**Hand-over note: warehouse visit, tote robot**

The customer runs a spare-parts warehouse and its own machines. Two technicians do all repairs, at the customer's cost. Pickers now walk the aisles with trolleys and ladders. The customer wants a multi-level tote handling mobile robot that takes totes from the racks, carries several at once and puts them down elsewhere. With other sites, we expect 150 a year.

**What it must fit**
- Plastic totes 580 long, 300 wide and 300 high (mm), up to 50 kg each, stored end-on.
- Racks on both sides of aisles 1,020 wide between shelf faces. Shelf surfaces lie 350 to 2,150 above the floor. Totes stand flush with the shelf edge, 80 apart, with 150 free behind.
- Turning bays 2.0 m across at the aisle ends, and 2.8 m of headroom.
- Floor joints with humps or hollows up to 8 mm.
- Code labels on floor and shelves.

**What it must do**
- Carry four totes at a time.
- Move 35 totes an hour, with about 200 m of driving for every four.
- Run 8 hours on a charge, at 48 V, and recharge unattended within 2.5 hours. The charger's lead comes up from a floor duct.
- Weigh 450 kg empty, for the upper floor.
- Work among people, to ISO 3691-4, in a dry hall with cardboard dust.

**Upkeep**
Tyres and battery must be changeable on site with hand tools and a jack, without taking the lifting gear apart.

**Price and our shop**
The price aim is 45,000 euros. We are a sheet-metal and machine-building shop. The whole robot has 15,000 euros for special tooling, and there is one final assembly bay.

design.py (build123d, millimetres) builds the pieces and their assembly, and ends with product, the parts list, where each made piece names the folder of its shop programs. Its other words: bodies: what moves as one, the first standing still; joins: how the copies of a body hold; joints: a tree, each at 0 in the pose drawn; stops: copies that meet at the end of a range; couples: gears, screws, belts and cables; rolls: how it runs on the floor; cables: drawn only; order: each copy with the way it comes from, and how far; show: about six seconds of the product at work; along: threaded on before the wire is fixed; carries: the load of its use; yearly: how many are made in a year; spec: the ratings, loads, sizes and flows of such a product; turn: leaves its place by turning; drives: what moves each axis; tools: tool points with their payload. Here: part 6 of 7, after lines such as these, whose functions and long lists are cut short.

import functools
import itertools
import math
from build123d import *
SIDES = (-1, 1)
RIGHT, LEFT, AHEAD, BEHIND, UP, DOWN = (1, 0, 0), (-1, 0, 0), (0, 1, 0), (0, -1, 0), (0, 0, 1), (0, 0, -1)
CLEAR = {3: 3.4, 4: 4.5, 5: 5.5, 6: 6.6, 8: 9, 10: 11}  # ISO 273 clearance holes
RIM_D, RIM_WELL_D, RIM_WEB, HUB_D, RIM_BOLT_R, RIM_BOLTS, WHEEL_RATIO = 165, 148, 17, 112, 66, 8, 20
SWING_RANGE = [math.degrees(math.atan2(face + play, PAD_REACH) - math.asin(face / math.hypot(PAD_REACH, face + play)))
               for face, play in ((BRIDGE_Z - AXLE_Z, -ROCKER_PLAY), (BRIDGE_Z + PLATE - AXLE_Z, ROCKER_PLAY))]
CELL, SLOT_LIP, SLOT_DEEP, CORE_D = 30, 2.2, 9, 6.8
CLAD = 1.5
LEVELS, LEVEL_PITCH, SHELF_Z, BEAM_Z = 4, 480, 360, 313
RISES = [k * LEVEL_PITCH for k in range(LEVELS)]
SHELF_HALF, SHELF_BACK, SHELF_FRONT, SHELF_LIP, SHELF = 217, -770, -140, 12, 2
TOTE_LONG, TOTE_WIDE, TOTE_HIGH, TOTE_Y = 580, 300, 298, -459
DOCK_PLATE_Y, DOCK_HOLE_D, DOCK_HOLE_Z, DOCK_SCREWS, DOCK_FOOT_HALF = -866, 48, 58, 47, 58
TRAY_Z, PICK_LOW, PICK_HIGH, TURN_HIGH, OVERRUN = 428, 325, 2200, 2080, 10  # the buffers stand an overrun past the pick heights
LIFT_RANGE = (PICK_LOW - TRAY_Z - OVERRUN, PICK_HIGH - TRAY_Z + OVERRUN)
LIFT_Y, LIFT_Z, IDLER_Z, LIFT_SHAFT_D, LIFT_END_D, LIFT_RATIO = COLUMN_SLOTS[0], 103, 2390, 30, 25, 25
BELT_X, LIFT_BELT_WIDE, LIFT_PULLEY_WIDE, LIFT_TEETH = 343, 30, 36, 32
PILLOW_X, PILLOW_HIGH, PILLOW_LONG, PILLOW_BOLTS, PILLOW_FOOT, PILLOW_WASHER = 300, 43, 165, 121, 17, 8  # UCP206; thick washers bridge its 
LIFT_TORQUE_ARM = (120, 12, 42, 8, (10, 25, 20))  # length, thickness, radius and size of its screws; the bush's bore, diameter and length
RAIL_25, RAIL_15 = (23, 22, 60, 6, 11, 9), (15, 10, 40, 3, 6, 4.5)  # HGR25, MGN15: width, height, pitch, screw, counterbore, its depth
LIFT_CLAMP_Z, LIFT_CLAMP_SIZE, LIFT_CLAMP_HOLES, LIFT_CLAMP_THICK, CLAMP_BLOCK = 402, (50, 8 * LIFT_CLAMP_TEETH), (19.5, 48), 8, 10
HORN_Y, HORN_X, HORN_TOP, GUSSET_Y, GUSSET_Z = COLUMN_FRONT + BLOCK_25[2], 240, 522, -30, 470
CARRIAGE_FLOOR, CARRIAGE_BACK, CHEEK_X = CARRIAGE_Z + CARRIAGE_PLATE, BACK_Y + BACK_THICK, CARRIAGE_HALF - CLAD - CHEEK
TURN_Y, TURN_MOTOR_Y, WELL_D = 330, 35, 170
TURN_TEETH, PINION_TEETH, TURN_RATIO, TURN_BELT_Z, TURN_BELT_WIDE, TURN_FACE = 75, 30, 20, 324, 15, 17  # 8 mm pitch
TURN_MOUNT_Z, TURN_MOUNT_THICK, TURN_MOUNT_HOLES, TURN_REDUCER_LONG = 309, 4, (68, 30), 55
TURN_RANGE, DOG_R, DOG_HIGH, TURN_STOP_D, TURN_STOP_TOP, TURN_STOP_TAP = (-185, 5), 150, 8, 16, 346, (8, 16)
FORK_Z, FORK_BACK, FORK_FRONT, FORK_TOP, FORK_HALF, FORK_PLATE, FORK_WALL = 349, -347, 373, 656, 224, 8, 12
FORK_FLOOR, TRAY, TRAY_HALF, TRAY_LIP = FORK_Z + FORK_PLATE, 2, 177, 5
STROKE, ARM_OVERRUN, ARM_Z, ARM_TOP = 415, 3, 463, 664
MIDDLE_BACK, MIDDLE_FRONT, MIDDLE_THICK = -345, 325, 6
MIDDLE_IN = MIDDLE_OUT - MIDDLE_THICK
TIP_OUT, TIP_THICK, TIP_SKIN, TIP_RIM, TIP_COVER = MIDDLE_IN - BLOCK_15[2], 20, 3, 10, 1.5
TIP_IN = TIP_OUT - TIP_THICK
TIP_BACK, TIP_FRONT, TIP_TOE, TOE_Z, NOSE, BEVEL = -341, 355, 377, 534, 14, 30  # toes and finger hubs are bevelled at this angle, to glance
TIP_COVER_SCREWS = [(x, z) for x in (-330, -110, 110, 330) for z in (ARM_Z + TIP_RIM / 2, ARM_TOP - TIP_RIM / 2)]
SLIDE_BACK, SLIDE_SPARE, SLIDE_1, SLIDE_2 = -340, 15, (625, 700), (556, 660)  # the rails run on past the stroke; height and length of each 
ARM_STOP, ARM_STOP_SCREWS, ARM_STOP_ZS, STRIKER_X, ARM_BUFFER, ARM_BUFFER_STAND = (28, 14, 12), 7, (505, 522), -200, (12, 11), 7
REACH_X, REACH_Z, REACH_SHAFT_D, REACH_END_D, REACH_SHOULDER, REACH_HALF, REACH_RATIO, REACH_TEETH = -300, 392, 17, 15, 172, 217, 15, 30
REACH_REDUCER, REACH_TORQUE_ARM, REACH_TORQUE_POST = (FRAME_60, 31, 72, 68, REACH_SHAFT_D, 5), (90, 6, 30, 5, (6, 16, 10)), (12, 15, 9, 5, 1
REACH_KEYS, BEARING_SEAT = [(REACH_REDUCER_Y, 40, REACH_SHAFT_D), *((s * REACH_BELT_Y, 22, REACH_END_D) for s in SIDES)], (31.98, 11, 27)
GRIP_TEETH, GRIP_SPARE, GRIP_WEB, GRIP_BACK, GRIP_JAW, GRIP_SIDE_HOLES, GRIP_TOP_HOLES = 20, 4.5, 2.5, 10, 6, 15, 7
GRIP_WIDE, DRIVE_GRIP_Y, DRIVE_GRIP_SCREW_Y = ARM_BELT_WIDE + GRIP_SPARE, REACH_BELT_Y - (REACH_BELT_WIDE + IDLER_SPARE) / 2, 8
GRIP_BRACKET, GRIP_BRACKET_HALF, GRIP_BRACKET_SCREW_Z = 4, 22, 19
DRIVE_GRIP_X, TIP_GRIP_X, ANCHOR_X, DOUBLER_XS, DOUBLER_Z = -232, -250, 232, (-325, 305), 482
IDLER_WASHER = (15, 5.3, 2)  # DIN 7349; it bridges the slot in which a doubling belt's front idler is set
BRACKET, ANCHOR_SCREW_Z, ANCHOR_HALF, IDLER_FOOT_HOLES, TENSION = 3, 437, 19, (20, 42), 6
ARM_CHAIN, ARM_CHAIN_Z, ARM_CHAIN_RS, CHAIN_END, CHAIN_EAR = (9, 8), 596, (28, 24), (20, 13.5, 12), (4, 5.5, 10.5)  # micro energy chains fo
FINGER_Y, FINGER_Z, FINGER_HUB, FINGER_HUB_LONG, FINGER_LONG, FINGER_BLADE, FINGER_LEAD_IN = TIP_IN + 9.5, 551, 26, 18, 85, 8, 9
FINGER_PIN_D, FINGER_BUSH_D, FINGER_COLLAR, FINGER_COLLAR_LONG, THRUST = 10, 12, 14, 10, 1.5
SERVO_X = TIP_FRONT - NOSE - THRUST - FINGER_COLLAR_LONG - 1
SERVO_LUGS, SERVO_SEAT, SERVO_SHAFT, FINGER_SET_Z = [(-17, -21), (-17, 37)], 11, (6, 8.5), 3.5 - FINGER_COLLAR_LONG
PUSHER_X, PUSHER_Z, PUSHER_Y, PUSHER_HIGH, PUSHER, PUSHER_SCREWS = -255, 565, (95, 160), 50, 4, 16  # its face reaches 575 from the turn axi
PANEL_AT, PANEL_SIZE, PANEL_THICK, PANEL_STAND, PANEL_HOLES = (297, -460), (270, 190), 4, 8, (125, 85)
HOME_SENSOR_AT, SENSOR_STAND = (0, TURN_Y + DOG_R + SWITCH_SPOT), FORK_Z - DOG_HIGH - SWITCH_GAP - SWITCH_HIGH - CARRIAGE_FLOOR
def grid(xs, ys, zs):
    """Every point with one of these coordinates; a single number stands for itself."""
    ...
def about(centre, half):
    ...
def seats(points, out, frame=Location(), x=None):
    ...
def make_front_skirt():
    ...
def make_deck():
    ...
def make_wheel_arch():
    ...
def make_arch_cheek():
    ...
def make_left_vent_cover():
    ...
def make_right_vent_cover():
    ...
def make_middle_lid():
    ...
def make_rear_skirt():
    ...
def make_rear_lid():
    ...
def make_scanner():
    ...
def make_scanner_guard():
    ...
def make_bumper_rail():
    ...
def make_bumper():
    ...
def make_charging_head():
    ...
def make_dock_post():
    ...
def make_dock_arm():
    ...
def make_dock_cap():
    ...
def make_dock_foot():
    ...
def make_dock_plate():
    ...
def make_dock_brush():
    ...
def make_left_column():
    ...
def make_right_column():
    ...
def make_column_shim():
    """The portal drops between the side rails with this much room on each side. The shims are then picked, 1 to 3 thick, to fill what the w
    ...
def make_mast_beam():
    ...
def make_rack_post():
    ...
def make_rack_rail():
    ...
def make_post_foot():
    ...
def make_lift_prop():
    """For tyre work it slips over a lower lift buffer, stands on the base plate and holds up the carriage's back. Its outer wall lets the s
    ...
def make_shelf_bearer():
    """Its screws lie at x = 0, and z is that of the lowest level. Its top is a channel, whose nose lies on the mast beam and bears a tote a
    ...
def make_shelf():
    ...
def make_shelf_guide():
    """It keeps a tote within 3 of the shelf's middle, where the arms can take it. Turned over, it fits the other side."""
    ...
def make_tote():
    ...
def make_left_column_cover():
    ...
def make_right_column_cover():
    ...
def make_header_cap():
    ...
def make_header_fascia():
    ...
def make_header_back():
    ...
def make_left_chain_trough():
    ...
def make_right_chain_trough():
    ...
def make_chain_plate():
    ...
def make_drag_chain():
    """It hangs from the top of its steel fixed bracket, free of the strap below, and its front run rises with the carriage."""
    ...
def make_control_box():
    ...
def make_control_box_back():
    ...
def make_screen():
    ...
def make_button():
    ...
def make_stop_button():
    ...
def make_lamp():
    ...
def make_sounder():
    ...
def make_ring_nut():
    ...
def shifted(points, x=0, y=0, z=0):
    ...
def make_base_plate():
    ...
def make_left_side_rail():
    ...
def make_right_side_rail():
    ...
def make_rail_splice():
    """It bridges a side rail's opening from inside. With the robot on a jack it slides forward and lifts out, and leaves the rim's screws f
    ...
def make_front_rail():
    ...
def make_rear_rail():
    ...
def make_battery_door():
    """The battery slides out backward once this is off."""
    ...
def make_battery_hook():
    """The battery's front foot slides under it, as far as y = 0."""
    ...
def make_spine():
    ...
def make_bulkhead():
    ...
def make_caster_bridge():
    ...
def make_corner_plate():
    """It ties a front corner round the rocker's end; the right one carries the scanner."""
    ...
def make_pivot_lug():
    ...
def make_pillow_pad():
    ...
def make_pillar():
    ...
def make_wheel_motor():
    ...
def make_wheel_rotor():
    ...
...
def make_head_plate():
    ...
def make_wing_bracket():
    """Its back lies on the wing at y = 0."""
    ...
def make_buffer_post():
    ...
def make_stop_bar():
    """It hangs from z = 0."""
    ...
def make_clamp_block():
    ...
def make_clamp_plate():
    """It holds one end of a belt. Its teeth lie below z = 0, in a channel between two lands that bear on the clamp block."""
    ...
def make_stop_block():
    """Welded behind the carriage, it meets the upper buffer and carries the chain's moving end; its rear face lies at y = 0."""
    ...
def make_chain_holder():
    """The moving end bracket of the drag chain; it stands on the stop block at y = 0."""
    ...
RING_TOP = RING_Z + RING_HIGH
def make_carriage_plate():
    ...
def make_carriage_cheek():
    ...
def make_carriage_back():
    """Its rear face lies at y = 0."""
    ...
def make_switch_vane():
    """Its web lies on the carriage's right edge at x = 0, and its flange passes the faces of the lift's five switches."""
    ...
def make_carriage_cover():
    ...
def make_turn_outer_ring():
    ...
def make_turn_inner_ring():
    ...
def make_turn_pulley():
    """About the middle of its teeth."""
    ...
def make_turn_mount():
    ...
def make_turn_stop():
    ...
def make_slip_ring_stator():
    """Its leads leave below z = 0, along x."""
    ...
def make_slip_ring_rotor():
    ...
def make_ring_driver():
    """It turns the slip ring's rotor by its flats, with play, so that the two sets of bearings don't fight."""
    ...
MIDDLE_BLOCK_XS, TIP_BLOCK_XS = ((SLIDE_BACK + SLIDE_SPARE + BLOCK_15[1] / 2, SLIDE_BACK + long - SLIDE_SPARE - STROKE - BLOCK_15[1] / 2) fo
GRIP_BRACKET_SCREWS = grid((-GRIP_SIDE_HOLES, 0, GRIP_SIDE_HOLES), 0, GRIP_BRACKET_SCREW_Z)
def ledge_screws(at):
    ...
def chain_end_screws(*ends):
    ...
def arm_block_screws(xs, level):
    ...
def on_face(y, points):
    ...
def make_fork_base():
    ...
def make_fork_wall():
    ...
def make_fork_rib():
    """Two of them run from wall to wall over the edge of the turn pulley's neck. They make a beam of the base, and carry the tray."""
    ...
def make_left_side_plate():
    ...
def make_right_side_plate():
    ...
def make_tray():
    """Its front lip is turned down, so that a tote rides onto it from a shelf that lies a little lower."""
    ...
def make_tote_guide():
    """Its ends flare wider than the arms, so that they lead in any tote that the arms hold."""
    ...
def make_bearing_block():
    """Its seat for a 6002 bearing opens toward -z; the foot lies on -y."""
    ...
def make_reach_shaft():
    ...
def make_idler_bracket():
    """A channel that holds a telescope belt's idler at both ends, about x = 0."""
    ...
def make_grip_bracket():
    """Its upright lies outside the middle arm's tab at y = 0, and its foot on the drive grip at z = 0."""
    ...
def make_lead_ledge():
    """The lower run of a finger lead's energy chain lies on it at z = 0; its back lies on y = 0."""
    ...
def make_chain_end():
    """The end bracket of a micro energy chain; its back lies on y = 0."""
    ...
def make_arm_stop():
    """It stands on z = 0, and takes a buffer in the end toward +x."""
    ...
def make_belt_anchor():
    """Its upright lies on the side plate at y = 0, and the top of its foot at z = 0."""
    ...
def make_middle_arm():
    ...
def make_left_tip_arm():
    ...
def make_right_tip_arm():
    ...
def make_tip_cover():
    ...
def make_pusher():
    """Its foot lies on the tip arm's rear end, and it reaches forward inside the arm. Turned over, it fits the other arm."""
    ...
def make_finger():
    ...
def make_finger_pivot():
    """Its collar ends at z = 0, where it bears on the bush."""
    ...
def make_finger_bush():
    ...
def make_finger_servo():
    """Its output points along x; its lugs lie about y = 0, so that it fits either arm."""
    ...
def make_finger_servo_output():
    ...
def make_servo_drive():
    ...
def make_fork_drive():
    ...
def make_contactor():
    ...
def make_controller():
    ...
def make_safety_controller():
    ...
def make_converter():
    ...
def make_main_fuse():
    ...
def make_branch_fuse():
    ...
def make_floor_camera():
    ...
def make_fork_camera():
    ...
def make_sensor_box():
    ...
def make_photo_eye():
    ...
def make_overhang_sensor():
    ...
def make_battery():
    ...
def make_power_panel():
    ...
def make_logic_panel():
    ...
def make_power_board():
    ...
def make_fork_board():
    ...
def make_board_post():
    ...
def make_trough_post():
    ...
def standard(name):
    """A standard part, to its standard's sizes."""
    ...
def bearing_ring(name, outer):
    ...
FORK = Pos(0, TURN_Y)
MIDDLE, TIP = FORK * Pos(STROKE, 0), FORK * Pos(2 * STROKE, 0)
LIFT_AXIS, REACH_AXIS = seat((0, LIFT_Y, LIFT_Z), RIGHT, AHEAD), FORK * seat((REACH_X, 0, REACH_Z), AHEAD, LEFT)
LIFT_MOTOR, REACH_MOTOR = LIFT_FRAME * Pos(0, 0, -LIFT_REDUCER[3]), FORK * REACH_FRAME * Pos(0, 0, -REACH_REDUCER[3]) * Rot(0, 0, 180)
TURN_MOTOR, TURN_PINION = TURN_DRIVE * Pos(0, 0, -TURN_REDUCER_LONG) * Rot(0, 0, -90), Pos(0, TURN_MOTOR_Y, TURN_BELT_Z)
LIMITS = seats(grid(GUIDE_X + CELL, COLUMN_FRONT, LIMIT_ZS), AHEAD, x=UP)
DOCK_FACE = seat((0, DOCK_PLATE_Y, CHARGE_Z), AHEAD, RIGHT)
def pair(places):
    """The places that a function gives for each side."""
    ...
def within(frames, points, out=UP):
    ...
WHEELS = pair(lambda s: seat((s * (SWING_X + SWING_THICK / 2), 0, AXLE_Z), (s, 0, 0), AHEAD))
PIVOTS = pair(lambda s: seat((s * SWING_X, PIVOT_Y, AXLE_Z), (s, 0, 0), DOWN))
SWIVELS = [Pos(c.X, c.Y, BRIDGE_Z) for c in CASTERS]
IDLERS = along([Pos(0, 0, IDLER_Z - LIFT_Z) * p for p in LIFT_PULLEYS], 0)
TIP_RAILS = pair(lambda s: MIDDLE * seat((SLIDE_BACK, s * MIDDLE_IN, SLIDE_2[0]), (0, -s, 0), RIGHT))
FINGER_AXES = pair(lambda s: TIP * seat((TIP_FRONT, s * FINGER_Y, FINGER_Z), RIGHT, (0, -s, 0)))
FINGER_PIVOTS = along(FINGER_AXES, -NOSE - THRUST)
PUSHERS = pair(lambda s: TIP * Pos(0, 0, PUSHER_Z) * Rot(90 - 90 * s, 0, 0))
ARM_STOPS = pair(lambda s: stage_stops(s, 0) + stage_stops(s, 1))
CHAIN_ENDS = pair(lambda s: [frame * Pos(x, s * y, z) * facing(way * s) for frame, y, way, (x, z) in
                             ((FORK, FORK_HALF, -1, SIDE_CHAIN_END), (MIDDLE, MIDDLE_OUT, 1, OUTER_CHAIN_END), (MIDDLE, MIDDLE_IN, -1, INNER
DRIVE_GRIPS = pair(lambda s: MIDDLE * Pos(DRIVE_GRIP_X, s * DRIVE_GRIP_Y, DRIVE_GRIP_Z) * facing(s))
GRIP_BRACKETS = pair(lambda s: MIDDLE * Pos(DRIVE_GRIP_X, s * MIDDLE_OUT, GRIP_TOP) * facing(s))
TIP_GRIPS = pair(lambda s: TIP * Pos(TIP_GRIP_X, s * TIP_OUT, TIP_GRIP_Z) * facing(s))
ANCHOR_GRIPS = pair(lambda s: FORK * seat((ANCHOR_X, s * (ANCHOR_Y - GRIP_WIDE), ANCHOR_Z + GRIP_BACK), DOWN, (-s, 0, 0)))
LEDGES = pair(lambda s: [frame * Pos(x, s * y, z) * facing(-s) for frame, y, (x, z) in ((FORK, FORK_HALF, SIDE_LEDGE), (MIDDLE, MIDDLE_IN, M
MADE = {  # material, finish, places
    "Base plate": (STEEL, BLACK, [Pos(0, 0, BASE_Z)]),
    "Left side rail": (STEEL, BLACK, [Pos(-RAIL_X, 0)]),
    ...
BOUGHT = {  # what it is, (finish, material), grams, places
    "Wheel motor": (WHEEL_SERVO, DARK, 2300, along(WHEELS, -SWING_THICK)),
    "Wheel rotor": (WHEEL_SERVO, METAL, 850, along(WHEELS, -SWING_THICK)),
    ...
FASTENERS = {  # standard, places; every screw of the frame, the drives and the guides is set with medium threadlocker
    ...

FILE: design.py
    "Tip rail screw": ("ISO4762 M3x10", within(TIP_RAILS, grid(rail_holes(RAIL_15, SLIDE_2[1]), 0, RAIL_15[1] - RAIL_15[5]))),
    "Middle block screw": ("ISO7380 M3x10", pair(lambda s: seats(on_face(s * MIDDLE_IN, arm_block_screws(MIDDLE_BLOCK_XS, SLIDE_1[0])), (0, -s, 0), MIDDLE))),
    "Tip block screw": ("ISO4762 M3x6", pair(lambda s: seats(on_face(s * (TIP_OUT - TIP_SKIN), arm_block_screws(TIP_BLOCK_XS, SLIDE_2[0])), (0, -s, 0), TIP))),
    "Drive grip screw": ("ISO4762 M5x12", within(DRIVE_GRIPS, grid(about(0, GRIP_SIDE_HOLES), DRIVE_GRIP_SCREW_Y, GRIP_BACK + GRIP_BRACKET))),
    "Grip bracket screw": ("ISO4762 M5x10", within(GRIP_BRACKETS, shifted(GRIP_BRACKET_SCREWS, y=-MIDDLE_THICK), BEHIND)),
    "Tip grip screw": ("ISO4762 M4x12", within(TIP_GRIPS, grid(about(0, GRIP_SIDE_HOLES), -TIP_SKIN, GRIP_BACK / 2), BEHIND)),
    "Anchor grip screw": ("ISO4762 M4x10", within(ANCHOR_GRIPS, grid(about(0, GRIP_TOP_HOLES), GRIP_WIDE / 2, GRIP_BACK + BRACKET))),
    "Anchor screw": ("ISO4762 M3x8", pair(lambda s: seats(grid(about(ANCHOR_X, 12), s * (FORK_HALF - BRACKET), ANCHOR_SCREW_Z), (0, -s, 0), FORK))),
    "Ledge screw": ("ISO7380 M3x6", within(LEDGES, on_face(CLAD, ledge_screws((0, 0))), AHEAD)),
    "Arm stop screw": ("ISO10642 M3x16", within(ARM_STOPS, grid(about(0, ARM_STOP_SCREWS / 2), 0, ARM_STOP[2]))),

    "Chain end screw": ("ISO7380 M3x8", within(CHAIN_ENDS, on_face(CHAIN_EAR[0], chain_end_screws((0, 0))), AHEAD)),
    "Servo screw": ("ISO4762 M3x8", pair(lambda s: seats([(SERVO_X + x, s * (2 * FINGER_Y - TIP_IN - SERVO_SEAT), FINGER_Z + z) for x, z in SERVO_LUGS], (0, -s, 0), TIP))),
    "Finger set screw": ("ISO4026 M3x4", within(FINGER_PIVOTS, [(FINGER_COLLAR / 2, 0, FINGER_SET_Z)], RIGHT)),
    "Pusher screw": ("ISO4762 M4x12", within(PUSHERS, grid(TIP_BACK - PUSHER, FINGER_Y, about(0, PUSHER_SCREWS)), LEFT)),
    "Tip cover screw": ("ISO7380 M3x6", pair(lambda s: seats(on_face(s * (TIP_IN - TIP_COVER), TIP_COVER_SCREWS), (0, -s, 0), TIP))),
    "Dock screw": ("ISO7380 M6x12", within([DOCK_FACE], grid(about(0, DOCK_SCREWS), about(0, DOCK_SCREWS), 4))),
}
PLACES = {name: row[-1] for table in (MADE, BOUGHT, FASTENERS) for name, row in table.items()}


def copies(name, piece=None):
    return [place * (piece or standard(FASTENERS[name][0])) for place in PLACES[name]]


if __name__ == "__main__":
    assembly = Compound(children=[
        *copies("Base plate", make_base_plate()),  # Base plate
        *copies("Left side rail", make_left_side_rail()),  # Left side rail
        *copies("Right side rail", make_right_side_rail()),  # Right side rail
        *copies("Rail splice", make_rail_splice()),  # Rail splice
        *copies("Front rail", make_front_rail()),  # Front rail
        *copies("Rear rail", make_rear_rail()),  # Rear rail
        *copies("Battery door", make_battery_door()),  # Battery door
        *copies("Battery hook", make_battery_hook()),  # Battery hook
        *copies("Spine", make_spine()),  # Spine
        *copies("Bulkhead", make_bulkhead()),  # Bulkhead
        *copies("Corner plate", make_corner_plate()),  # Corner plate
        *copies("Caster bridge", make_caster_bridge()),  # Caster bridge
        *copies("Pivot lug", make_pivot_lug()),  # Pivot lug
        *copies("Swing arm", make_swing_arm()),  # Swing arm
        *copies("Pivot tube", make_pivot_tube()),  # Pivot tube
        *copies("Caster seat", make_caster_seat()),  # Caster seat
        *copies("Pivot pin", make_pivot_pin()),  # Pivot pin
        *copies("Rocker post", make_rocker_post()),  # Rocker post
        *copies("Rebound pad", make_rebound_pad()),  # Rebound pad
        *copies("Rebound washer", make_rebound_washer()),  # Rebound washer
        *copies("Wheel rim", make_wheel_rim()),  # Wheel rim
        *copies("Tread", make_tread()),  # Tread
        *copies("Pillar", make_pillar()),  # Pillar
        *copies("Buffer post", make_buffer_post()),  # Buffer post
        *copies("Pillow pad", make_pillow_pad()),  # Pillow pad
        *copies("Lift shaft", make_lift_shaft()),  # Lift shaft
        *copies("Lift torque arm", make_lift_torque_arm()),  # Lift torque arm
        *copies("Lift torque post", make_lift_torque_post()),  # Lift torque post
        *copies("Logic panel", make_logic_panel()),  # Logic panel
        *copies("Power panel", make_power_panel()),  # Power panel
        *copies("Power board", make_power_board()),  # Power board
        *copies("Fork board", make_fork_board()),  # Fork board
        *copies("Scanner guard", make_scanner_guard()),  # Scanner guard
        *copies("Front skirt", make_front_skirt()),  # Front skirt
        *copies("Deck", make_deck()),  # Deck
        *copies("Wheel arch", make_wheel_arch()),  # Wheel arch
        *copies("Arch cheek", make_arch_cheek()),  # Arch cheek
        *copies("Left vent cover", make_left_vent_cover()),  # Left vent cover
        *copies("Right vent cover", make_right_vent_cover()),  # Right vent cover
        *copies("Middle lid", make_middle_lid()),  # Middle lid
        *copies("Rear skirt", make_rear_skirt()),  # Rear skirt
        *copies("Rear lid", make_rear_lid()),  # Rear lid
        *copies("Left column", make_left_column()),  # Left column
        *copies("Right column", make_right_column()),  # Right column
        *copies("Column shim", make_column_shim()),  # Column shim
        *copies("Mast beam", make_mast_beam()),  # Mast beam
        *copies("Slot bar", make_slot_bar()),  # Slot bar
        *copies("Head plate", make_head_plate()),  # Head plate
        *copies("Stop bar", make_stop_bar()),  # Stop bar
        *copies("Idler axle", make_idler_axle()),  # Idler axle
        *copies("Left chain trough", make_left_chain_trough()),  # Left chain trough
        *copies("Right chain trough", make_right_chain_trough()),  # Right chain trough
        *copies("Chain plate", make_chain_plate()),  # Chain plate
        *copies("Left column cover", make_left_column_cover()),  # Left column cover
        *copies("Right column cover", make_right_column_cover()),  # Right column cover
        *copies("Header cap", make_header_cap()),  # Header cap
        *copies("Header fascia", make_header_fascia()),  # Header fascia
        *copies("Header back", make_header_back()),  # Header back
        *copies("Wing bracket", make_wing_bracket()),  # Wing bracket
        *copies("Rack post", make_rack_post()),  # Rack post
        *copies("Rack rail", make_rack_rail()),  # Rack rail
        *copies("Post foot", make_post_foot()),  # Post foot
        *copies("Lift prop", make_lift_prop()),  # Lift prop
        *copies("Shelf bearer", make_shelf_bearer()),  # Shelf bearer
        *copies("Shelf", make_shelf()),  # Shelf
        *copies("Shelf guide", make_shelf_guide()),  # Shelf guide
        *copies("Control box", make_control_box()),  # Control box
        *copies("Control box back", make_control_box_back()),  # Control box back
        *copies("Carriage plate", make_carriage_plate()),  # Carriage plate
        *copies("Carriage cheek", make_carriage_cheek()),  # Carriage cheek
        *copies("Carriage back", make_carriage_back()),  # Carriage back
        *copies("Stop block", make_stop_block()),  # Stop block
        *copies("Switch vane", make_switch_vane()),  # Switch vane
        *copies("Carriage cover", make_carriage_cover()),  # Carriage cover
        *copies("Clamp block", make_clamp_block()),  # Clamp block
        *copies("Turn mount", make_turn_mount()),  # Turn mount
        *copies("Turn pulley", make_turn_pulley()),  # Turn pulley
        *copies("Turn stop", make_turn_stop()),  # Turn stop
        *copies("Ring driver", make_ring_driver()),  # Ring driver
        *copies("Fork base", make_fork_base()),  # Fork base
        *copies("Fork wall", make_fork_wall()),  # Fork wall
        *copies("Fork rib", make_fork_rib()),  # Fork rib
        *copies("Right side plate", make_right_side_plate()),  # Right side plate
        *copies("Left side plate", make_left_side_plate()),  # Left side plate
        *copies("Tray", make_tray()),  # Tray
        *copies("Tote guide", make_tote_guide()),  # Tote guide
        *copies("Bearing block", make_bearing_block()),  # Bearing block
        *copies("Reach shaft", make_reach_shaft()),  # Reach shaft
        *copies("Reach torque arm", make_reach_torque_arm()),  # Reach torque arm
        *copies("Reach torque post", make_reach_torque_post()),  # Reach torque post
        *copies("Idler bracket", make_idler_bracket()),  # Idler bracket
        *copies("Grip bracket", make_grip_bracket()),  # Grip bracket
        *copies("Belt anchor", make_belt_anchor()),  # Belt anchor
        *copies("Lead ledge", make_lead_ledge()),  # Lead ledge
        *copies("Arm stop", make_arm_stop()),  # Arm stop
        *copies("Middle arm", make_middle_arm()),  # Middle arm
        *copies("Right tip arm", make_right_tip_arm()),  # Right tip arm
        *copies("Left tip arm", make_left_tip_arm()),  # Left tip arm
        *copies("Tip cover", make_tip_cover()),  # Tip cover
        *copies("Pusher", make_pusher()),  # Pusher
        *copies("Finger", make_finger()),  # Finger
        *copies("Finger pivot", make_finger_pivot()),  # Finger pivot
        *copies("Finger bush", make_finger_bush()),  # Finger bush
        *copies("Dock foot", make_dock_foot()),  # Dock foot
        *copies("Dock post", make_dock_post()),  # Dock post
        *copies("Dock cap", make_dock_cap()),  # Dock cap
        *copies("Dock arm", make_dock_arm()),  # Dock arm
        *copies("Dock plate", make_dock_plate()),  # Dock plate
        *copies("Wheel motor", make_wheel_motor()),  # Wheel motor
        *copies("Wheel rotor", make_wheel_rotor()),  # Wheel rotor
        *copies("Hub reducer", make_hub_reducer()),  # Hub reducer
        *copies("Hub sun", make_hub_sun()),  # Hub sun
        *copies("Hub", make_hub()),  # Hub
        *copies("Pivot bush", make_pivot_bush()),  # Pivot bush
        *copies("Caster plate", make_caster_plate()),  # Caster plate
        *copies("Caster fork", make_caster_fork()),  # Caster fork
        *copies("Caster wheel", make_caster_wheel()),  # Caster wheel
        *copies("Lift motor", make_lift_motor()),  # Lift motor
        *copies("Lift rotor", make_lift_rotor()),  # Lift rotor
        *copies("Lift reducer", make_lift_reducer()),  # Lift reducer
        *copies("Lift input", make_lift_input()),  # Lift input
        *copies("Lift output", make_lift_output()),  # Lift output
        *copies("Lift torque bush", torque_bush(LIFT_TORQUE_ARM)),  # Lift torque bush
        *copies("Lift key", key(8, LIFT_KEYS[0][1])),  # Lift key
        *copies("Pulley key", key(8, LIFT_KEYS[1][1])),  # Pulley key
        *copies("Pillow block", make_pillow_block()),  # Pillow block
        *copies("Pillow ring", make_pillow_ring()),  # Pillow ring
        *copies("Pillow washer", tube(30, 10.5, PILLOW_WASHER)),  # Pillow washer
        *copies("Lift pulley", make_lift_pulley()),  # Lift pulley
        *copies("Lift idler", make_lift_idler()),  # Lift idler
        *copies("Idler bearing inner", bearing_ring("6004", False)),  # Idler bearing inner
        *copies("Idler bearing outer", bearing_ring("6004", True)),  # Idler bearing outer
        *copies("Idler circlip", make_idler_circlip()),  # Idler circlip
        *copies("Lift belt", make_lift_belt()),  # Lift belt
        *copies("Clamp plate", make_clamp_plate()),  # Clamp plate
        *copies("Lift rail", make_lift_rail()),  # Lift rail
        *copies("Lift block", make_lift_block()),  # Lift block
        *copies("Lift buffer", make_lift_buffer()),  # Lift buffer
        *copies("Proximity switch", make_proximity_switch()),  # Proximity switch
        *copies("Sensor spacer", tube(10, CLEAR[4], SENSOR_STAND)),  # Sensor spacer
        *copies("Drag chain", make_drag_chain()),  # Drag chain
        *copies("Chain holder", make_chain_holder()),  # Chain holder
        *copies("Trough post", make_trough_post()),  # Trough post
        *copies("Turn outer ring", make_turn_outer_ring()),  # Turn outer ring
        *copies("Turn inner ring", make_turn_inner_ring()),  # Turn inner ring
        *copies("Slip ring stator", make_slip_ring_stator()),  # Slip ring stator
        *copies("Slip ring rotor", make_slip_ring_rotor()),  # Slip ring rotor
        *copies("Turn motor", make_turn_motor()),  # Turn motor
        *copies("Turn rotor", make_turn_rotor()),  # Turn rotor
        *copies("Turn reducer", make_turn_reducer()),  # Turn reducer
        *copies("Turn input", make_turn_input()),  # Turn input
        *copies("Turn output", make_turn_output()),  # Turn output
        *copies("Turn pinion", make_turn_pinion()),  # Turn pinion
        *copies("Turn belt", make_turn_belt()),  # Turn belt
        *copies("Mount spacer", tube(14, CLEAR[6], TURN_MOUNT_Z - CARRIAGE_FLOOR)),  # Mount spacer
        *copies("Reach motor", make_reach_motor()),  # Reach motor
        *copies("Reach rotor", make_reach_rotor()),  # Reach rotor
        *copies("Reach reducer", make_reach_reducer()),  # Reach reducer
        *copies("Reach input", make_reach_input()),  # Reach input
        *copies("Reach output", make_reach_output()),  # Reach output
        *copies("Reach torque bush", torque_bush(REACH_TORQUE_ARM)),  # Reach torque bush
        *copies("Reach key", key(5, REACH_KEYS[0][1])),  # Reach key
        *copies("Reach pulley key", key(5, REACH_KEYS[1][1])),  # Reach pulley key
        *copies("Reach bearing inner", bearing_ring("6002", False)),  # Reach bearing inner
        *copies("Reach bearing outer", bearing_ring("6002", True)),  # Reach bearing outer
        *copies("Reach pulley", make_reach_pulley()),  # Reach pulley
        *copies("Reach idler", make_reach_idler()),  # Reach idler
        *copies("Reach idler hub", make_reach_idler_hub()),  # Reach idler hub
        *copies("Idler", make_idler()),  # Idler
        *copies("Idler hub", make_idler_hub()),  # Idler hub
        *copies("Idler washer", tube(*IDLER_WASHER)),  # Idler washer
        *copies("Reach belt", make_reach_belt()),  # Reach belt
        *copies("Doubling belt", make_doubling_belt()),  # Doubling belt
        *copies("Belt grip", make_belt_grip()),  # Belt grip
        *copies("Drive grip", make_drive_grip()),  # Drive grip
        *copies("Middle rail", make_middle_rail()),  # Middle rail
        *copies("Tip rail", make_tip_rail()),  # Tip rail
        *copies("Arm block", make_arm_block()),  # Arm block
        *copies("Arm buffer", make_arm_buffer()),  # Arm buffer
        *copies("Chain end", make_chain_end()),  # Chain end
        *copies("Finger servo", make_finger_servo()),  # Finger servo
        *copies("Finger servo output", make_finger_servo_output()),  # Finger servo output
        *copies("Finger pin", tube(3.04, 1.8, 24)),  # Finger pin
        *copies("Trough grommet", grommet("Trough grommet")),  # Trough grommet
        *copies("Carriage grommet", grommet("Carriage grommet")),  # Carriage grommet
        *copies("Box grommet", grommet("Box grommet")),  # Box grommet
        *copies("Column grommet", grommet("Column grommet")),  # Column grommet
        *copies("Middle grommet", grommet("Middle grommet")),  # Middle grommet
        *copies("Tip grommet", grommet("Tip grommet")),  # Tip grommet
        *copies("Battery", make_battery()),  # Battery
        *copies("Servo drive", make_servo_drive()),  # Servo drive
        *copies("Fork drive", make_fork_drive()),  # Fork drive
        *copies("Contactor", make_contactor()),  # Contactor
        *copies("Controller", make_controller()),  # Controller
        *copies("Safety controller", make_safety_controller()),  # Safety controller
        *copies("Converter", make_converter()),  # Converter
        *copies("Main fuse", make_main_fuse()),  # Main fuse
        *copies("Branch fuse", make_branch_fuse()),  # Branch fuse
        *copies("Floor camera", make_floor_camera()),  # Floor camera
        *copies("Fork camera", make_fork_camera()),  # Fork camera
        *copies("Sensor box", make_sensor_box()),  # Sensor box
        *copies("Photo eye", make_photo_eye()),  # Photo eye
        *copies("Overhang sensor", make_overhang_sensor()),  # Overhang sensor
        *copies("Panel spacer", tube(12, CLEAR[5], PANEL_STAND)),  # Panel spacer
        *copies("Board post", make_board_post()),  # Board post
        *copies("Scanner", make_scanner()),  # Scanner
        *copies("Bumper rail", make_bumper_rail()),  # Bumper rail
        *copies("Bumper", make_bumper()),  # Bumper
        *copies("Charging head", make_charging_head()),  # Charging head
        *copies("Dock brush", make_dock_brush()),  # Dock brush
        *copies("Screen", make_screen()),  # Screen
        *copies("Button", make_button()),  # Button
        *copies("Stop button", make_stop_button()),  # Stop button
        *copies("Lamp", make_lamp()),  # Lamp
        *copies("Sounder", make_sounder()),  # Sounder
        *copies("Ring nut", make_ring_nut()),  # Ring nut
        *copies("Tote", make_tote()),  # Tote
        *copies("Slot nut M8", slot_nut(8)),  # Slot nut M8
        *copies("Slot nut M6", slot_nut(6)),  # Slot nut M6
        *copies("Slot nut M4", slot_nut(4)),  # Slot nut M4
        *copies("Cover nut", slot_nut(5)),  # Cover nut
        *copies("Trough nut", slot_nut(5)),  # Trough nut
        *copies("Box nut", slot_nut(5)),  # Box nut
        *copies("Post nut", slot_nut(5)),  # Post nut
        *copies("Caster screw"),  # Caster screw
        *copies("Hub screw"),  # Hub screw
        *copies("Wheel motor screw"),  # Wheel motor screw
        *copies("Rim screw"),  # Rim screw
        *copies("Pivot clip"),  # Pivot clip
        *copies("Splice screw"),  # Splice screw
        *copies("Rocker post screw"),  # Rocker post screw
        *copies("Rebound screw"),  # Rebound screw
        *copies("Lift motor screw"),  # Lift motor screw
        *copies("Lift reducer screw"),  # Lift reducer screw
        *copies("Lift bush screw"),  # Lift bush screw
        *copies("Lift post screw"),  # Lift post screw
        *copies("Collar screw"),  # Collar screw
        *copies("Pillow screw"),  # Pillow screw
        *copies("Pillow set screw"),  # Pillow set screw
        *copies("Pulley set screw"),  # Pulley set screw
        *copies("Pillar screw"),  # Pillar screw
        *copies("Panel screw"),  # Panel screw
        *copies("Unit screw"),  # Unit screw
        *copies("Frame unit screw"),  # Frame unit screw
        *copies("Head unit screw"),  # Head unit screw
        *copies("Battery screw"),  # Battery screw
        *copies("Door screw"),  # Door screw
        *copies("Board screw"),  # Board screw
        *copies("Front guard screw"),  # Front guard screw
        *copies("Front guard nut"),  # Front guard nut
        *copies("Rear guard screw"),  # Rear guard screw
        *copies("Scanner screw"),  # Scanner screw
        *copies("Column foot screw"),  # Column foot screw
        *copies("Column side screw"),  # Column side screw
        *copies("Beam screw"),  # Beam screw
        *copies("Lift rail screw"),  # Lift rail screw
        *copies("Limit screw"),  # Limit screw
        *copies("Head screw"),  # Head screw
        *copies("Stop bar screw"),  # Stop bar screw
        *copies("Inner stud"),  # Inner stud
        *copies("Outer stud"),  # Outer stud
        *copies("Stud nut"),  # Stud nut
        *copies("Trough screw"),  # Trough screw
        *copies("Chain screw"),  # Chain screw
        *copies("Front cover screw"),  # Front cover screw
        *copies("Vent cover screw"),  # Vent cover screw
        *copies("Middle lid screw"),  # Middle lid screw
        *copies("Rear cover screw"),  # Rear cover screw
        *copies("Bumper screw"),  # Bumper screw
        *copies("Charging head screw"),  # Charging head screw
        *copies("Lid nut"),  # Lid nut
        *copies("Column cover screw"),  # Column cover screw
        *copies("Fascia screw"),  # Fascia screw
        *copies("Cap screw"),  # Cap screw
        *copies("Wing bracket screw"),  # Wing bracket screw
        *copies("Bracket nut"),  # Bracket nut
        *copies("Header screw"),  # Header screw
        *copies("Post screw"),  # Post screw
        *copies("Rack rail screw"),  # Rack rail screw
        *copies("Post foot screw"),  # Post foot screw
        *copies("Prop screw"),  # Prop screw
        *copies("Bearer screw"),  # Bearer screw
        *copies("Bearer end screw"),  # Bearer end screw
        *copies("Bearer end nut"),  # Bearer end nut
        *copies("Shelf stud"),  # Shelf stud
        *copies("Shelf nut"),  # Shelf nut
        *copies("Shelf guide screw"),  # Shelf guide screw
        *copies("Box back screw"),  # Box back screw
        *copies("Box screw"),  # Box screw
        *copies("Screen screw"),  # Screen screw
        *copies("Lift block screw"),  # Lift block screw
        *copies("Lift clamp screw"),  # Lift clamp screw
        *copies("Chain holder screw"),  # Chain holder screw
        *copies("Vane screw"),  # Vane screw
        *copies("Ring screw"),  # Ring screw
        *copies("Slip ring screw"),  # Slip ring screw
        *copies("Ring driver screw"),  # Ring driver screw
        *copies("Turn motor screw"),  # Turn motor screw
        *copies("Turn reducer screw"),  # Turn reducer screw
        *copies("Mount screw"),  # Mount screw
        *copies("Pinion set screw"),  # Pinion set screw
        *copies("Turn stop screw"),  # Turn stop screw
        *copies("Home switch screw"),  # Home switch screw
        *copies("Reach switch screw"),  # Reach switch screw
        *copies("Carriage cover screw"),  # Carriage cover screw
        *copies("Fork screw"),  # Fork screw
        *copies("Stop dog"),  # Stop dog
        *copies("Wall screw"),  # Wall screw
        *copies("Rib screw"),  # Rib screw
        *copies("Side plate screw"),  # Side plate screw
        *copies("Tray screw"),  # Tray screw
        *copies("Bearing block screw"),  # Bearing block screw
        *copies("Reach motor screw"),  # Reach motor screw
        *copies("Reach reducer screw"),  # Reach reducer screw
        *copies("Reach bush screw"),  # Reach bush screw
        *copies("Reach post screw"),  # Reach post screw
        *copies("Reach set screw"),  # Reach set screw
        *copies("Fork unit screw"),  # Fork unit screw
        *copies("Tote eye screw"),  # Tote eye screw
        *copies("Idler bracket nut"),  # Idler bracket nut
        *copies("Idler bracket screw"),  # Idler bracket screw
        *copies("Reach idler screw"),  # Reach idler screw
        *copies("Reach idler nut"),  # Reach idler nut
        *copies("Idler screw"),  # Idler screw
        *copies("Middle rail screw"),  # Middle rail screw
        *copies("Tip rail screw"),  # Tip rail screw
        *copies("Middle block screw"),  # Middle block screw
        *copies("Tip block screw"),  # Tip block screw
        *copies("Drive grip screw"),  # Drive grip screw
        *copies("Grip bracket screw"),  # Grip bracket screw
        *copies("Tip grip screw"),  # Tip grip screw
        *copies("Anchor grip screw"),  # Anchor grip screw
        *copies("Anchor screw"),  # Anchor screw
        *copies("Ledge screw"),  # Ledge screw
        *copies("Arm stop screw"),  # Arm stop screw
        *copies("Chain end screw"),  # Chain end screw
        *copies("Servo screw"),  # Servo screw
        *copies("Finger set screw"),  # Finger set screw
        *copies("Pusher screw"),  # Pusher screw
        *copies("Tip cover screw"),  # Tip cover screw
        *copies("Dock screw"),  # Dock screw
    ])


# ---------------------------------------------------------------- how it holds, moves and goes together


def of(*names, share=(0, 1)):
    """The copies of these pieces, or the k-th of n equal shares of each."""
    k, n = share
    return [f"{name}-{i + 1}" for name in names for i in range(len(PLACES[name]) * k // n, len(PLACES[name]) * (k + 1) // n)]


def one(name, k=0):
    return f"{name}-{k + 1}"


def those(name, ks, count=1):
    """The copies in these places of the list, or so many screws for each of them."""
    return [one(name, count * k + i) for k in ks for i in range(count)]


def stage_fittings(k, stage):
    """The stops, their screws and buffers, and the chain ends and their screws on the side plate (0), middle arm (1) or tip arm (2) of one side."""
    blocks, buffers, ends = ([n * k + i for i in sets[stage]] for n, sets in ((6, ((0, 1), (2, 3, 4), (5,))), (4, ((0, 1), (2, 3), ())), (4, ((0,), (1, 2), (3,)))))
    return those("Arm stop", blocks), those("Arm stop screw", blocks, 2), those("Arm buffer", buffers), those("Chain end", ends), those("Chain end screw", ends, 2)


def place_of(copy):
    name, _, number = copy.rpartition("-")
    return PLACES[name][int(number) - 1]


def point(place):
    return [round(v, 3) for v in place.position]


def put(names, way, travel):
    return [{"put": [names] if isinstance(names, str) else names, "from": [round(v, 4) for v in way], "travel": travel}]


def each(names, way, travel):
    return [step for name in names for step in put(name, way, travel)]


def drive(names, travel=70, way=1):
    """Steps for pieces that go in along their own axes."""
    ways = {}
    for name in names:
        ways.setdefault(tuple(round(way * v, 4) + 0.0 for v in place_of(name).z_axis.direction), []).append(name)
    return [step for out, group in ways.items() for step in put(group, out, travel)]


def screws(*names, share=(0, 1)):
    return [step for name in names for step in drive(of(name, share=share))]


def group(name, steps, way=None, travel=0, path=None):
    return [{"group": name, "steps": steps}, {"put": ["@" + name], "path": path} if path else put("@" + name, way, travel)[0]]


def first(names):
    return [{"put": [names] if isinstance(names, str) else names}]


def laced(names):
    return [{"put": names, "in_place": "threaded"}]


def hinge(name, on, at, axis, **more):
    return {"name": name, "type": "hinge", "on": on, "moves": name, "at": point(at), "axis": list(axis), **more}


def slide(name, on, at, axis, span):
    return {"name": name, "type": "slide", "on": on, "moves": name, "at": point(at), "axis": list(axis), "range": list(span)}


def per_mm(teeth, pitch):
    return 360 / (teeth * pitch)


REACH_RANGE, REACHES, TRIP = (-STROKE - ARM_OVERRUN, ARM_OVERRUN), ("right reach", "reach"), 600
# Handing over at the third shelf: a tote tilts on its rear edge to ride over the ridge, and leans by so much at the fingers.
TOTE_TILT, TOTE_LEAN = 0.5, 2
TOTE_WAY, TOTE_HEEL = (0, math.cos(math.radians(TOTE_TILT)), math.sin(math.radians(TOTE_TILT))), PLACES["Tote"][2] * Pos(0, -TOTE_LONG / 2)
# The tote's way onto the tray, the lift's height, and the reach at which fingers and pushers meet the tote.
PULL = TURN_Y - TIP_FRONT - TOTE_Y + TOTE_LONG / 2 + TOTE_LEAN
LEVEL_3 = SHELF_Z + SHELF + RISES[2] - TRAY_Z + (TURN_Y - FORK_FRONT - TRAY - TOTE_Y + TOTE_LONG / 2) * TOTE_WAY[2]
FINGERS_MEET, PUSHERS_MEET = PULL / 2 - STROKE, (TIP_FRONT - PUSHER_X - TOTE_LONG - TOTE_LEAN) / 2 - STROKE
LIMIT_SWITCHES, HOME_SWITCH, ARM_SWITCHES = of("Proximity switch")[:len(LIMITS)], one("Proximity switch", len(LIMITS)), of("Proximity switch")[-2:]
FORK_BOARD_COPIES = of("Board post", "Board screw", share=(1, 2))

bodies = {
    "chassis": ["Base plate-1"],
    "lift": of("Carriage plate", "Carriage cheek", "Carriage back", "Carriage cover", "Carriage cover screw", "Lift block", "Lift block screw", "Clamp block", "Clamp plate", "Lift clamp screw",
               "Chain holder", "Chain holder screw", "Turn outer ring", "Ring screw", "Turn mount", "Mount spacer", "Mount screw", "Turn reducer", "Turn reducer screw", "Turn motor",
               "Turn motor screw", "Turn belt", "Turn stop", "Turn stop screw", "Sensor spacer", "Home switch screw", "Carriage grommet", "Stop block", "Slip ring stator", "Slip ring screw",
               "Switch vane", "Vane screw") + [HOME_SWITCH],
    "lift shaft": of("Lift shaft", "Lift output", "Lift key", "Pulley key", "Lift pulley", "Pulley set screw", "Pillow ring", "Pillow set screw") + ["Collar screw-1"],
    "lift rotor": of("Lift rotor", "Lift input"),
    "turn": of("Fork base", "Turn inner ring", "Turn pulley", "Fork screw", "Stop dog", "Fork wall", "Wall screw", "Right side plate", "Left side plate", "Side plate screw", "Tray", "Tote guide",
               "Tray screw", "Bearing block", "Bearing block screw", "Reach bearing outer", "Reach reducer", "Reach reducer screw", "Reach motor", "Reach motor screw", "Fork drive", "Fork camera",
               "Fork unit screw", "Fork board", "Idler bracket", "Idler bracket screw", "Reach belt", "Middle rail", "Middle rail screw", "Belt anchor", "Anchor screw", "Anchor grip screw",
               "Reach torque arm", "Reach torque bush", "Reach torque post", "Reach bush screw", "Reach post screw", "Idler bracket nut", "Reach idler hub", "Reach idler screw", "Reach idler nut",
               "Fork rib", "Rib screw", "Tote eye screw", "Slip ring rotor", "Ring driver", "Ring driver screw", "Reach switch screw") + FORK_BOARD_COPIES + ARM_SWITCHES + ["Photo eye-3"],
    "turn pinion": of("Turn pinion", "Turn output", "Pinion set screw"),
    "turn rotor": of("Turn rotor", "Turn input"),
    "reach shaft": of("Reach shaft", "Reach output", "Reach key", "Reach pulley key", "Reach pulley", "Reach set screw", "Reach bearing inner") + ["Collar screw-2"],
    "reach rotor": of("Reach rotor", "Reach input"),
    "floor post": of("Dock foot", "Dock post", "Dock cap", "Dock arm", "Dock plate", "Dock brush", "Dock screw"),
    "tote": ["Tote-3"],
}

joints = [
    slide("lift", "chassis", Pos(0, HORN_Y, LIFT_CLAMP_Z), UP, LIFT_RANGE) | {"after": {"tote.slide": 0}},  # with the totes on their shelves
    hinge("lift shaft", "chassis", LIFT_AXIS, RIGHT),
    hinge("lift rotor", "chassis", LIFT_MOTOR, AHEAD),
    # The safety controller lets the fork turn only with both arms in, and with the tray below 2080, where the fork's corners pass under the header.
    hinge("turn", "lift", Pos(0, TURN_Y, RING_TOP), UP, range=list(TURN_RANGE), after={"reach": -STROKE}),
    hinge("turn pinion", "lift", TURN_PINION, UP),
    hinge("turn rotor", "lift", TURN_MOTOR, UP),
    hinge("reach shaft", "turn", REACH_AXIS, AHEAD),
    hinge("reach rotor", "turn", REACH_MOTOR, RIGHT),
    # The charger's post is no part of the robot: it is anchored to the floor
    slide("floor post", "chassis", DOCK_FACE, BEHIND, (0, TRIP)) | {"loose": True},
    {"name": "tote", "type": "turn-slide", "on": "chassis", "moves": "tote", "at": point(TOTE_HEEL), "axis": list(TOTE_WAY), "about": list(RIGHT),
     "range": {"slide": [0, PULL], "turn": [0, TOTE_TILT]}, "after": {"tote.turn": TOTE_TILT}, "loose": True},
]
couples = [
    {"follows": "lift shaft", "drive": "lift", "ratio": per_mm(LIFT_TEETH, 8), "between": ["Lift pulley-1", "Clamp plate-1"], "belt": "Lift belt-1"},
    {"follows": "lift rotor", "drive": "lift shaft", "ratio": LIFT_RATIO, "between": ["Lift input-1", "Lift output-1"], "unit": True},
    {"follows": "turn pinion", "drive": "turn", "between": ["Turn pinion-1", "Turn pulley-1"], "belt": "Turn belt-1"},
    {"follows": "turn rotor", "drive": "turn pinion", "ratio": TURN_RATIO, "between": ["Turn input-1", "Turn output-1"], "unit": True},
    {"follows": "reach shaft", "drive": "reach", "ratio": per_mm(REACH_TEETH, 5), "between": ["Reach pulley-2", "Drive grip-2"], "belt": "Reach belt-2"},
    {"follows": "right reach", "drive": "reach shaft", "ratio": 1 / per_mm(REACH_TEETH, 5), "between": ["Drive grip-1", "Reach pulley-1"], "belt": "Reach belt-1"},
    {"follows": "reach rotor", "drive": "reach shaft", "ratio": REACH_RATIO, "between": ["Reach input-1", "Reach output-1"], "unit": True},
]
# Wheels and lift: motor torque, 2.39 and 3.18 N m, x ratio x 0.9. Turn and telescope could give 57 N m and 720 N without a pause; their drives' current is limited to less.
# A tooth carries 35 N a centimetre of width at 5 mm pitch and 56 N at 8 mm. The turn belt's 12 teeth in mesh carry 1010 N, against 730 N at the drive's peak and 760 N under its brake.
# One arm alone may stall the telescope: its belt's 15 teeth in pulley and grip carry 1310 N, against 900 N at the peak and 910 N under the brake.
# Its doubling belt then takes half of that, on grips whose 20 teeth carry 630 N.
# A 50 kg tote asks 1570 N of the lift, 22 N m of the turn and 440 N of the middle arms, speeding up included; creeping over a shelf's ridge it asks 520 N of them.
drives = [
    {"joint": "lift", "by": ["Lift motor-1", "Lift rotor-1"], "rated": 1750, "peak": 4300, "speed": 500, "brake": True},
    {"joint": "turn", "by": ["Turn motor-1", "Turn rotor-1"], "rated": 45, "peak": 70, "speed": 90, "brake": True},
    {"joint": "reach", "by": ["Reach motor-1", "Reach rotor-1"], "rated": 630, "peak": 900, "speed": 400, "brake": True},
]
stops = [{"joint": "lift", "at": LIFT_RANGE[0], "between": ["Carriage back-1", "Lift buffer-1"]}, {"joint": "lift", "at": LIFT_RANGE[1], "between": ["Stop block-1", "Lift buffer-3"]}]
joins = [  # all welds are MAG fillets on the frames and TIG seams on the covers; the side rails are welded from outside where the columns stand
    *([name, "Base plate-1", "weld"] for name in of("Left side rail", "Right side rail", "Front rail", "Rear rail", "Spine", "Bulkhead", "Pivot lug", "Battery hook")),
    *([name, "Front skirt-1", "weld"] for name in of("Deck", "Wheel arch")),
    *([f"{name} torque bush-1", f"{name} torque arm-1", "press"] for name in ("Lift", "Reach")),
    ["Rear lid-1", "Rear skirt-1", "weld"],
    *([name, "Rear lid-1", "press"] for name in of("Lid nut")),
    *([name, "Carriage plate-1", "weld"] for name in of("Carriage cheek", "Carriage back")),
    *([name, "Carriage back-1", "weld"] for name in of("Carriage cheek", "Stop block")),
    ["Carriage grommet-1", "Carriage plate-1", "snap"],
    *([name, "Dock post-1", "weld"] for name in of("Dock foot", "Dock cap", "Dock arm")),
    ["Dock plate-1", "Dock arm-1", "weld"],
    *([one("Tote", k), one("Shelf", k), "rests"] for k in range(LEVELS) if one("Tote", k) not in bodies["tote"]),
    ["Box grommet-1", "Control box-1", "snap"],
    ["Column grommet-1", "Right column-1", "snap"],
    *([stud, one("Shelf", k), "press"] for k in range(LEVELS) for stud in of("Shelf stud", share=(k, LEVELS))),
]

for k, side in enumerate(("left", "right")):
    half = (k, 2)
    swing, wheel, rotor, top_pulley = f"{side} suspension", f"{side} wheel", f"{side} wheel rotor", f"{side} lift idler"
    bodies |= {swing: of("Swing arm", "Pivot tube", "Caster seat", "Pivot bush", "Hub reducer", "Hub screw", "Wheel motor", "Wheel motor screw", share=half) + of("Caster plate", "Caster screw", share=(k, 4)),
               wheel: of("Hub", "Wheel rim", "Tread", "Rim screw", share=half), rotor: of("Wheel rotor", "Hub sun", share=half), top_pulley: of("Lift idler", "Idler bearing outer", share=half)}
    joints += [hinge(swing, "chassis", PIVOTS[k], RIGHT, range=SWING_RANGE), hinge(wheel, swing, WHEELS[k], LEFT), hinge(rotor, swing, WHEELS[k], LEFT), hinge(top_pulley, "chassis", IDLERS[k], RIGHT)]
    couples += [{"follows": rotor, "drive": wheel, "ratio": -WHEEL_RATIO, "between": [one("Hub sun", k), one("Hub", k)], "unit": True},
                {"follows": top_pulley, "drive": "lift shaft", "between": [one("Lift idler", k), one("Lift pulley", k)], "belt": one("Lift belt", k)}]
    drives += [{"joint": wheel, "by": [one("Wheel motor", k), one("Wheel rotor", k)], "rated": 43, "peak": 129, "speed": 900, "brake": True}]
    stops += [{"joint": swing, "at": SWING_RANGE[i], "between": [one("Caster seat", k), one("Rebound pad", 2 * i + k)]} for i in range(2)]
    rail_name = f"{side.title()} side rail-1"
    joins += [[one("Bulkhead", k), rail_name, "weld"], [one("Bulkhead", k), one("Spine", k), "weld"], [one("Spine", k), "Front rail-1", "weld"],
              *([one(name, k), other, "weld"] for name, end in (("Corner plate", "Front rail-1"), ("Caster bridge", "Rear rail-1")) for other in (one("Spine", k), rail_name, end)),
              [one("Arch cheek", k), one("Wheel arch", k), "weld"], [one("Arch cheek", k), "Deck-1", "weld"],
              [one("Pivot tube", k), one("Swing arm", k), "weld"], [one("Caster seat", k), one("Swing arm", k), "weld"], *([bush, one("Pivot tube", k), "press"] for bush in of("Pivot bush", share=half)),
              [one("Tread", k), one("Wheel rim", k), "overmould"], [one("Rebound pad", k), one("Rocker post", k), "glue"], [one("Rebound pad", 2 + k), one("Rebound washer", k), "glue"],
              [one("Bumper", k), one("Bumper rail", k), "snap"], [one("Bracket nut", k), one("Wing bracket", k), "press"],
              [one("Trough grommet", k), f"{side.title()} chain trough-1", "snap"], *([nut, one("Idler bracket", k), "press"] for nut in of("Idler bracket nut", share=half)),
              *([ring_name, one("Lift idler", k), "press"] for ring_name in of("Idler bearing outer", share=half)), *([ring_name, one("Idler axle", k), "press"] for ring_name in of("Idler bearing inner", share=half)),
              [one("Reach bearing outer", k), one("Bearing block", k), "press"], [one("Reach bearing inner", k), "Reach shaft-1", "press"]]

for k in range(4):
    swivel, roller = f"caster {k + 1} swivel", f"caster {k + 1} wheel"
    bodies |= {swivel: [one("Caster fork", k)], roller: [one("Caster wheel", k)]}
    joints += [hinge(swivel, ("left suspension", "right suspension", "chassis", "chassis")[k], SWIVELS[k], UP), hinge(roller, swivel, PLACES["Caster wheel"][k], LEFT)]

for k, side in enumerate(("right", "left")):
    half, s, reach, tip, finger, arm = (k, 2), SIDES[k], REACHES[k], f"{side} tip", f"{side} finger", f"{side.title()} tip arm-1"
    wheels, idlers = [f"{side} reach idler", f"{side} rear doubler", f"{side} front doubler"], of("Reach idler", "Idler", share=half)
    fittings = [sum(stage_fittings(k, stage), []) for stage in range(3)]
    bodies["turn"] += [one("Belt grip", 2 * k), *of("Lead ledge", "Ledge screw", share=(2 * k, 4)), *fittings[0]]
    bodies |= {reach: of("Middle arm", "Middle block screw", "Tip rail", "Tip rail screw", "Doubling belt", "Middle grommet", "Idler hub", "Idler washer", "Idler screw", share=half) + of("Arm block", share=(2 * k, 4))
               + of("Drive grip", "Drive grip screw", "Grip bracket", "Grip bracket screw", share=half) + of("Lead ledge", "Ledge screw", share=(2 * k + 1, 4)) + fittings[1],
               tip: of("Tip block screw", "Tip grip screw", "Tip cover", "Tip cover screw", "Pusher", "Pusher screw", "Finger bush", "Finger servo", "Servo screw", "Tip grommet", share=half)
               + of("Arm block", share=(2 * k + 1, 4)) + [arm, one("Belt grip", 2 * k + 1)] + fittings[2],
               finger: of("Finger", "Finger pivot", "Finger pin", "Finger set screw", "Finger servo output", share=half)} | {name: [copy] for name, copy in zip(wheels, idlers)}
    joints += [slide(reach, "turn", PLACES["Arm block"][4 * k], RIGHT, REACH_RANGE), slide(tip, reach, PLACES["Arm block"][4 * k + 2], RIGHT, REACH_RANGE),
               hinge(finger, tip, FINGER_AXES[k], (-s, 0, 0), range=[0, 90]), *(hinge(name, reach if i else "turn", place_of(idlers[i]), AHEAD) for i, name in enumerate(wheels))]
    couples += [{"follows": wheels[0], "drive": "reach shaft", "between": [idlers[0], one("Reach pulley", k)], "belt": one("Reach belt", k)},
                {"follows": tip, "drive": reach, "ratio": 1, "between": [one("Belt grip", 2 * k + 1), one("Idler hub", 2 * k)], "belt": one("Doubling belt", k)},
                {"follows": wheels[2], "drive": wheels[1], "between": [idlers[2], idlers[1]], "belt": one("Doubling belt", k)}]
    drives += [{"joint": finger, "by": [one("Finger servo", k), one("Finger servo output", k)], "rated": 0.5, "peak": 1.35, "speed": 180, "brake": False}]
    stops += [{"joint": name, "at": REACH_RANGE[i], "between": [one("Arm stop", 6 * k + 3 * j + 2), one("Arm buffer", 4 * k + 2 * j + i)]} for j, name in enumerate((reach, tip)) for i in range(2)]
    joins += [[one("Finger bush", k), arm, "press"], [one("Finger pin", k), one("Finger", k), "press"], [one("Middle grommet", k), one("Middle arm", k), "snap"], [one("Tip grommet", k), arm, "snap"]]


def wheel_steps(k):
    half, out, inward = (k, 2), (SIDES[k], 0, 0), (-SIDES[k], 0, 0)
    unit_steps = (first(one("Swing arm", k)) + put(one("Pivot tube", k), out, 70) + put(one("Caster seat", k), AHEAD, 180) + drive(of("Pivot bush", share=half))
                  + put(of("Hub reducer", "Hub sun", "Hub", share=half), out, 40) + screws("Hub screw", share=half) + put(of("Wheel motor", "Wheel rotor", share=half), inward, 60) + screws("Wheel motor screw", share=half))
    return group(f"wheel unit {k + 1}", unit_steps, UP, 300) + put(one("Pivot pin", k), inward, 100)


def tyre_steps(k):
    """They are fitted with the mast in place, as in service."""
    tyre = first(one("Wheel rim", k)) + [{"put": [one("Tread", k)], "in_place": "poured"}]
    return (group(f"tyre {k + 1}", tyre, (SIDES[k], 0, 0), 90) + screws("Rim screw", share=(k, 2))
            + [{"put": [one("Rail splice", k)], "path": [[0, 50, 0], [0, 0, 220]]}] + screws("Splice screw", share=(k, 2)))


def torque_steps(name, out):
    arm = group(f"{name.lower()} torque arm", first(f"{name} torque arm-1") + put(f"{name} torque bush-1", out, 30), out, 340)
    return arm + screws(f"{name} reducer screw") + put(f"{name} torque post-1", out, 30) + screws(f"{name} bush screw")


def column_steps(k):
    half = (k, 2)
    nuts = of("Slot nut M8", "Cover nut", "Slot bar", share=half) + (of("Slot nut M4") if k else [])
    return (first(("Left column-1", "Right column-1")[k]) + put(nuts, UP, 2400) + put(one("Lift rail", k), AHEAD, 40) + screws("Lift rail screw", share=half)
            + (put(LIMIT_SWITCHES, AHEAD, 60) + screws("Limit screw") if k else []) + put(of("Lift block", share=half), UP, 2200))


def beam_steps(k):
    nuts = (of("Slot nut M6", share=(k, LEVELS)) if k < LEVELS else []) + [n for n in of("Trough nut", "Box nut") if abs(place_of(n).position.Z - place_of(one("Mast beam", k)).position.Z) < CELL]
    return group(f"beam {k + 1}", first(one("Mast beam", k)) + put(nuts, RIGHT, 800), RIGHT, 60) if nuts else put(one("Mast beam", k), RIGHT, 60)


def idler_steps(k):
    rings = [of("Idler bearing inner", "Idler bearing outer", share=(2 * k + i, 4)) for i in range(2)]
    clips = put(one("Idler circlip", 2 * k), LEFT, 60) + put(one("Idler circlip", 2 * k + 1), RIGHT, 60)
    return group(f"idler {k + 1}", first(one("Lift idler", k)) + put(rings[0], LEFT, 30) + put(one("Idler axle", k), RIGHT, 110) + put(rings[1], RIGHT, 60) + clips, UP, 80)


def fitting_steps(k, stage):
    blocks, block_screws, buffers, ends, end_screws = stage_fittings(k, stage)
    return drive(blocks, 30) + drive(block_screws) + drive(buffers, 20) + [step for end in ends for step in put(end, place_of(end).y_axis.direction, 30)] + drive(end_screws)
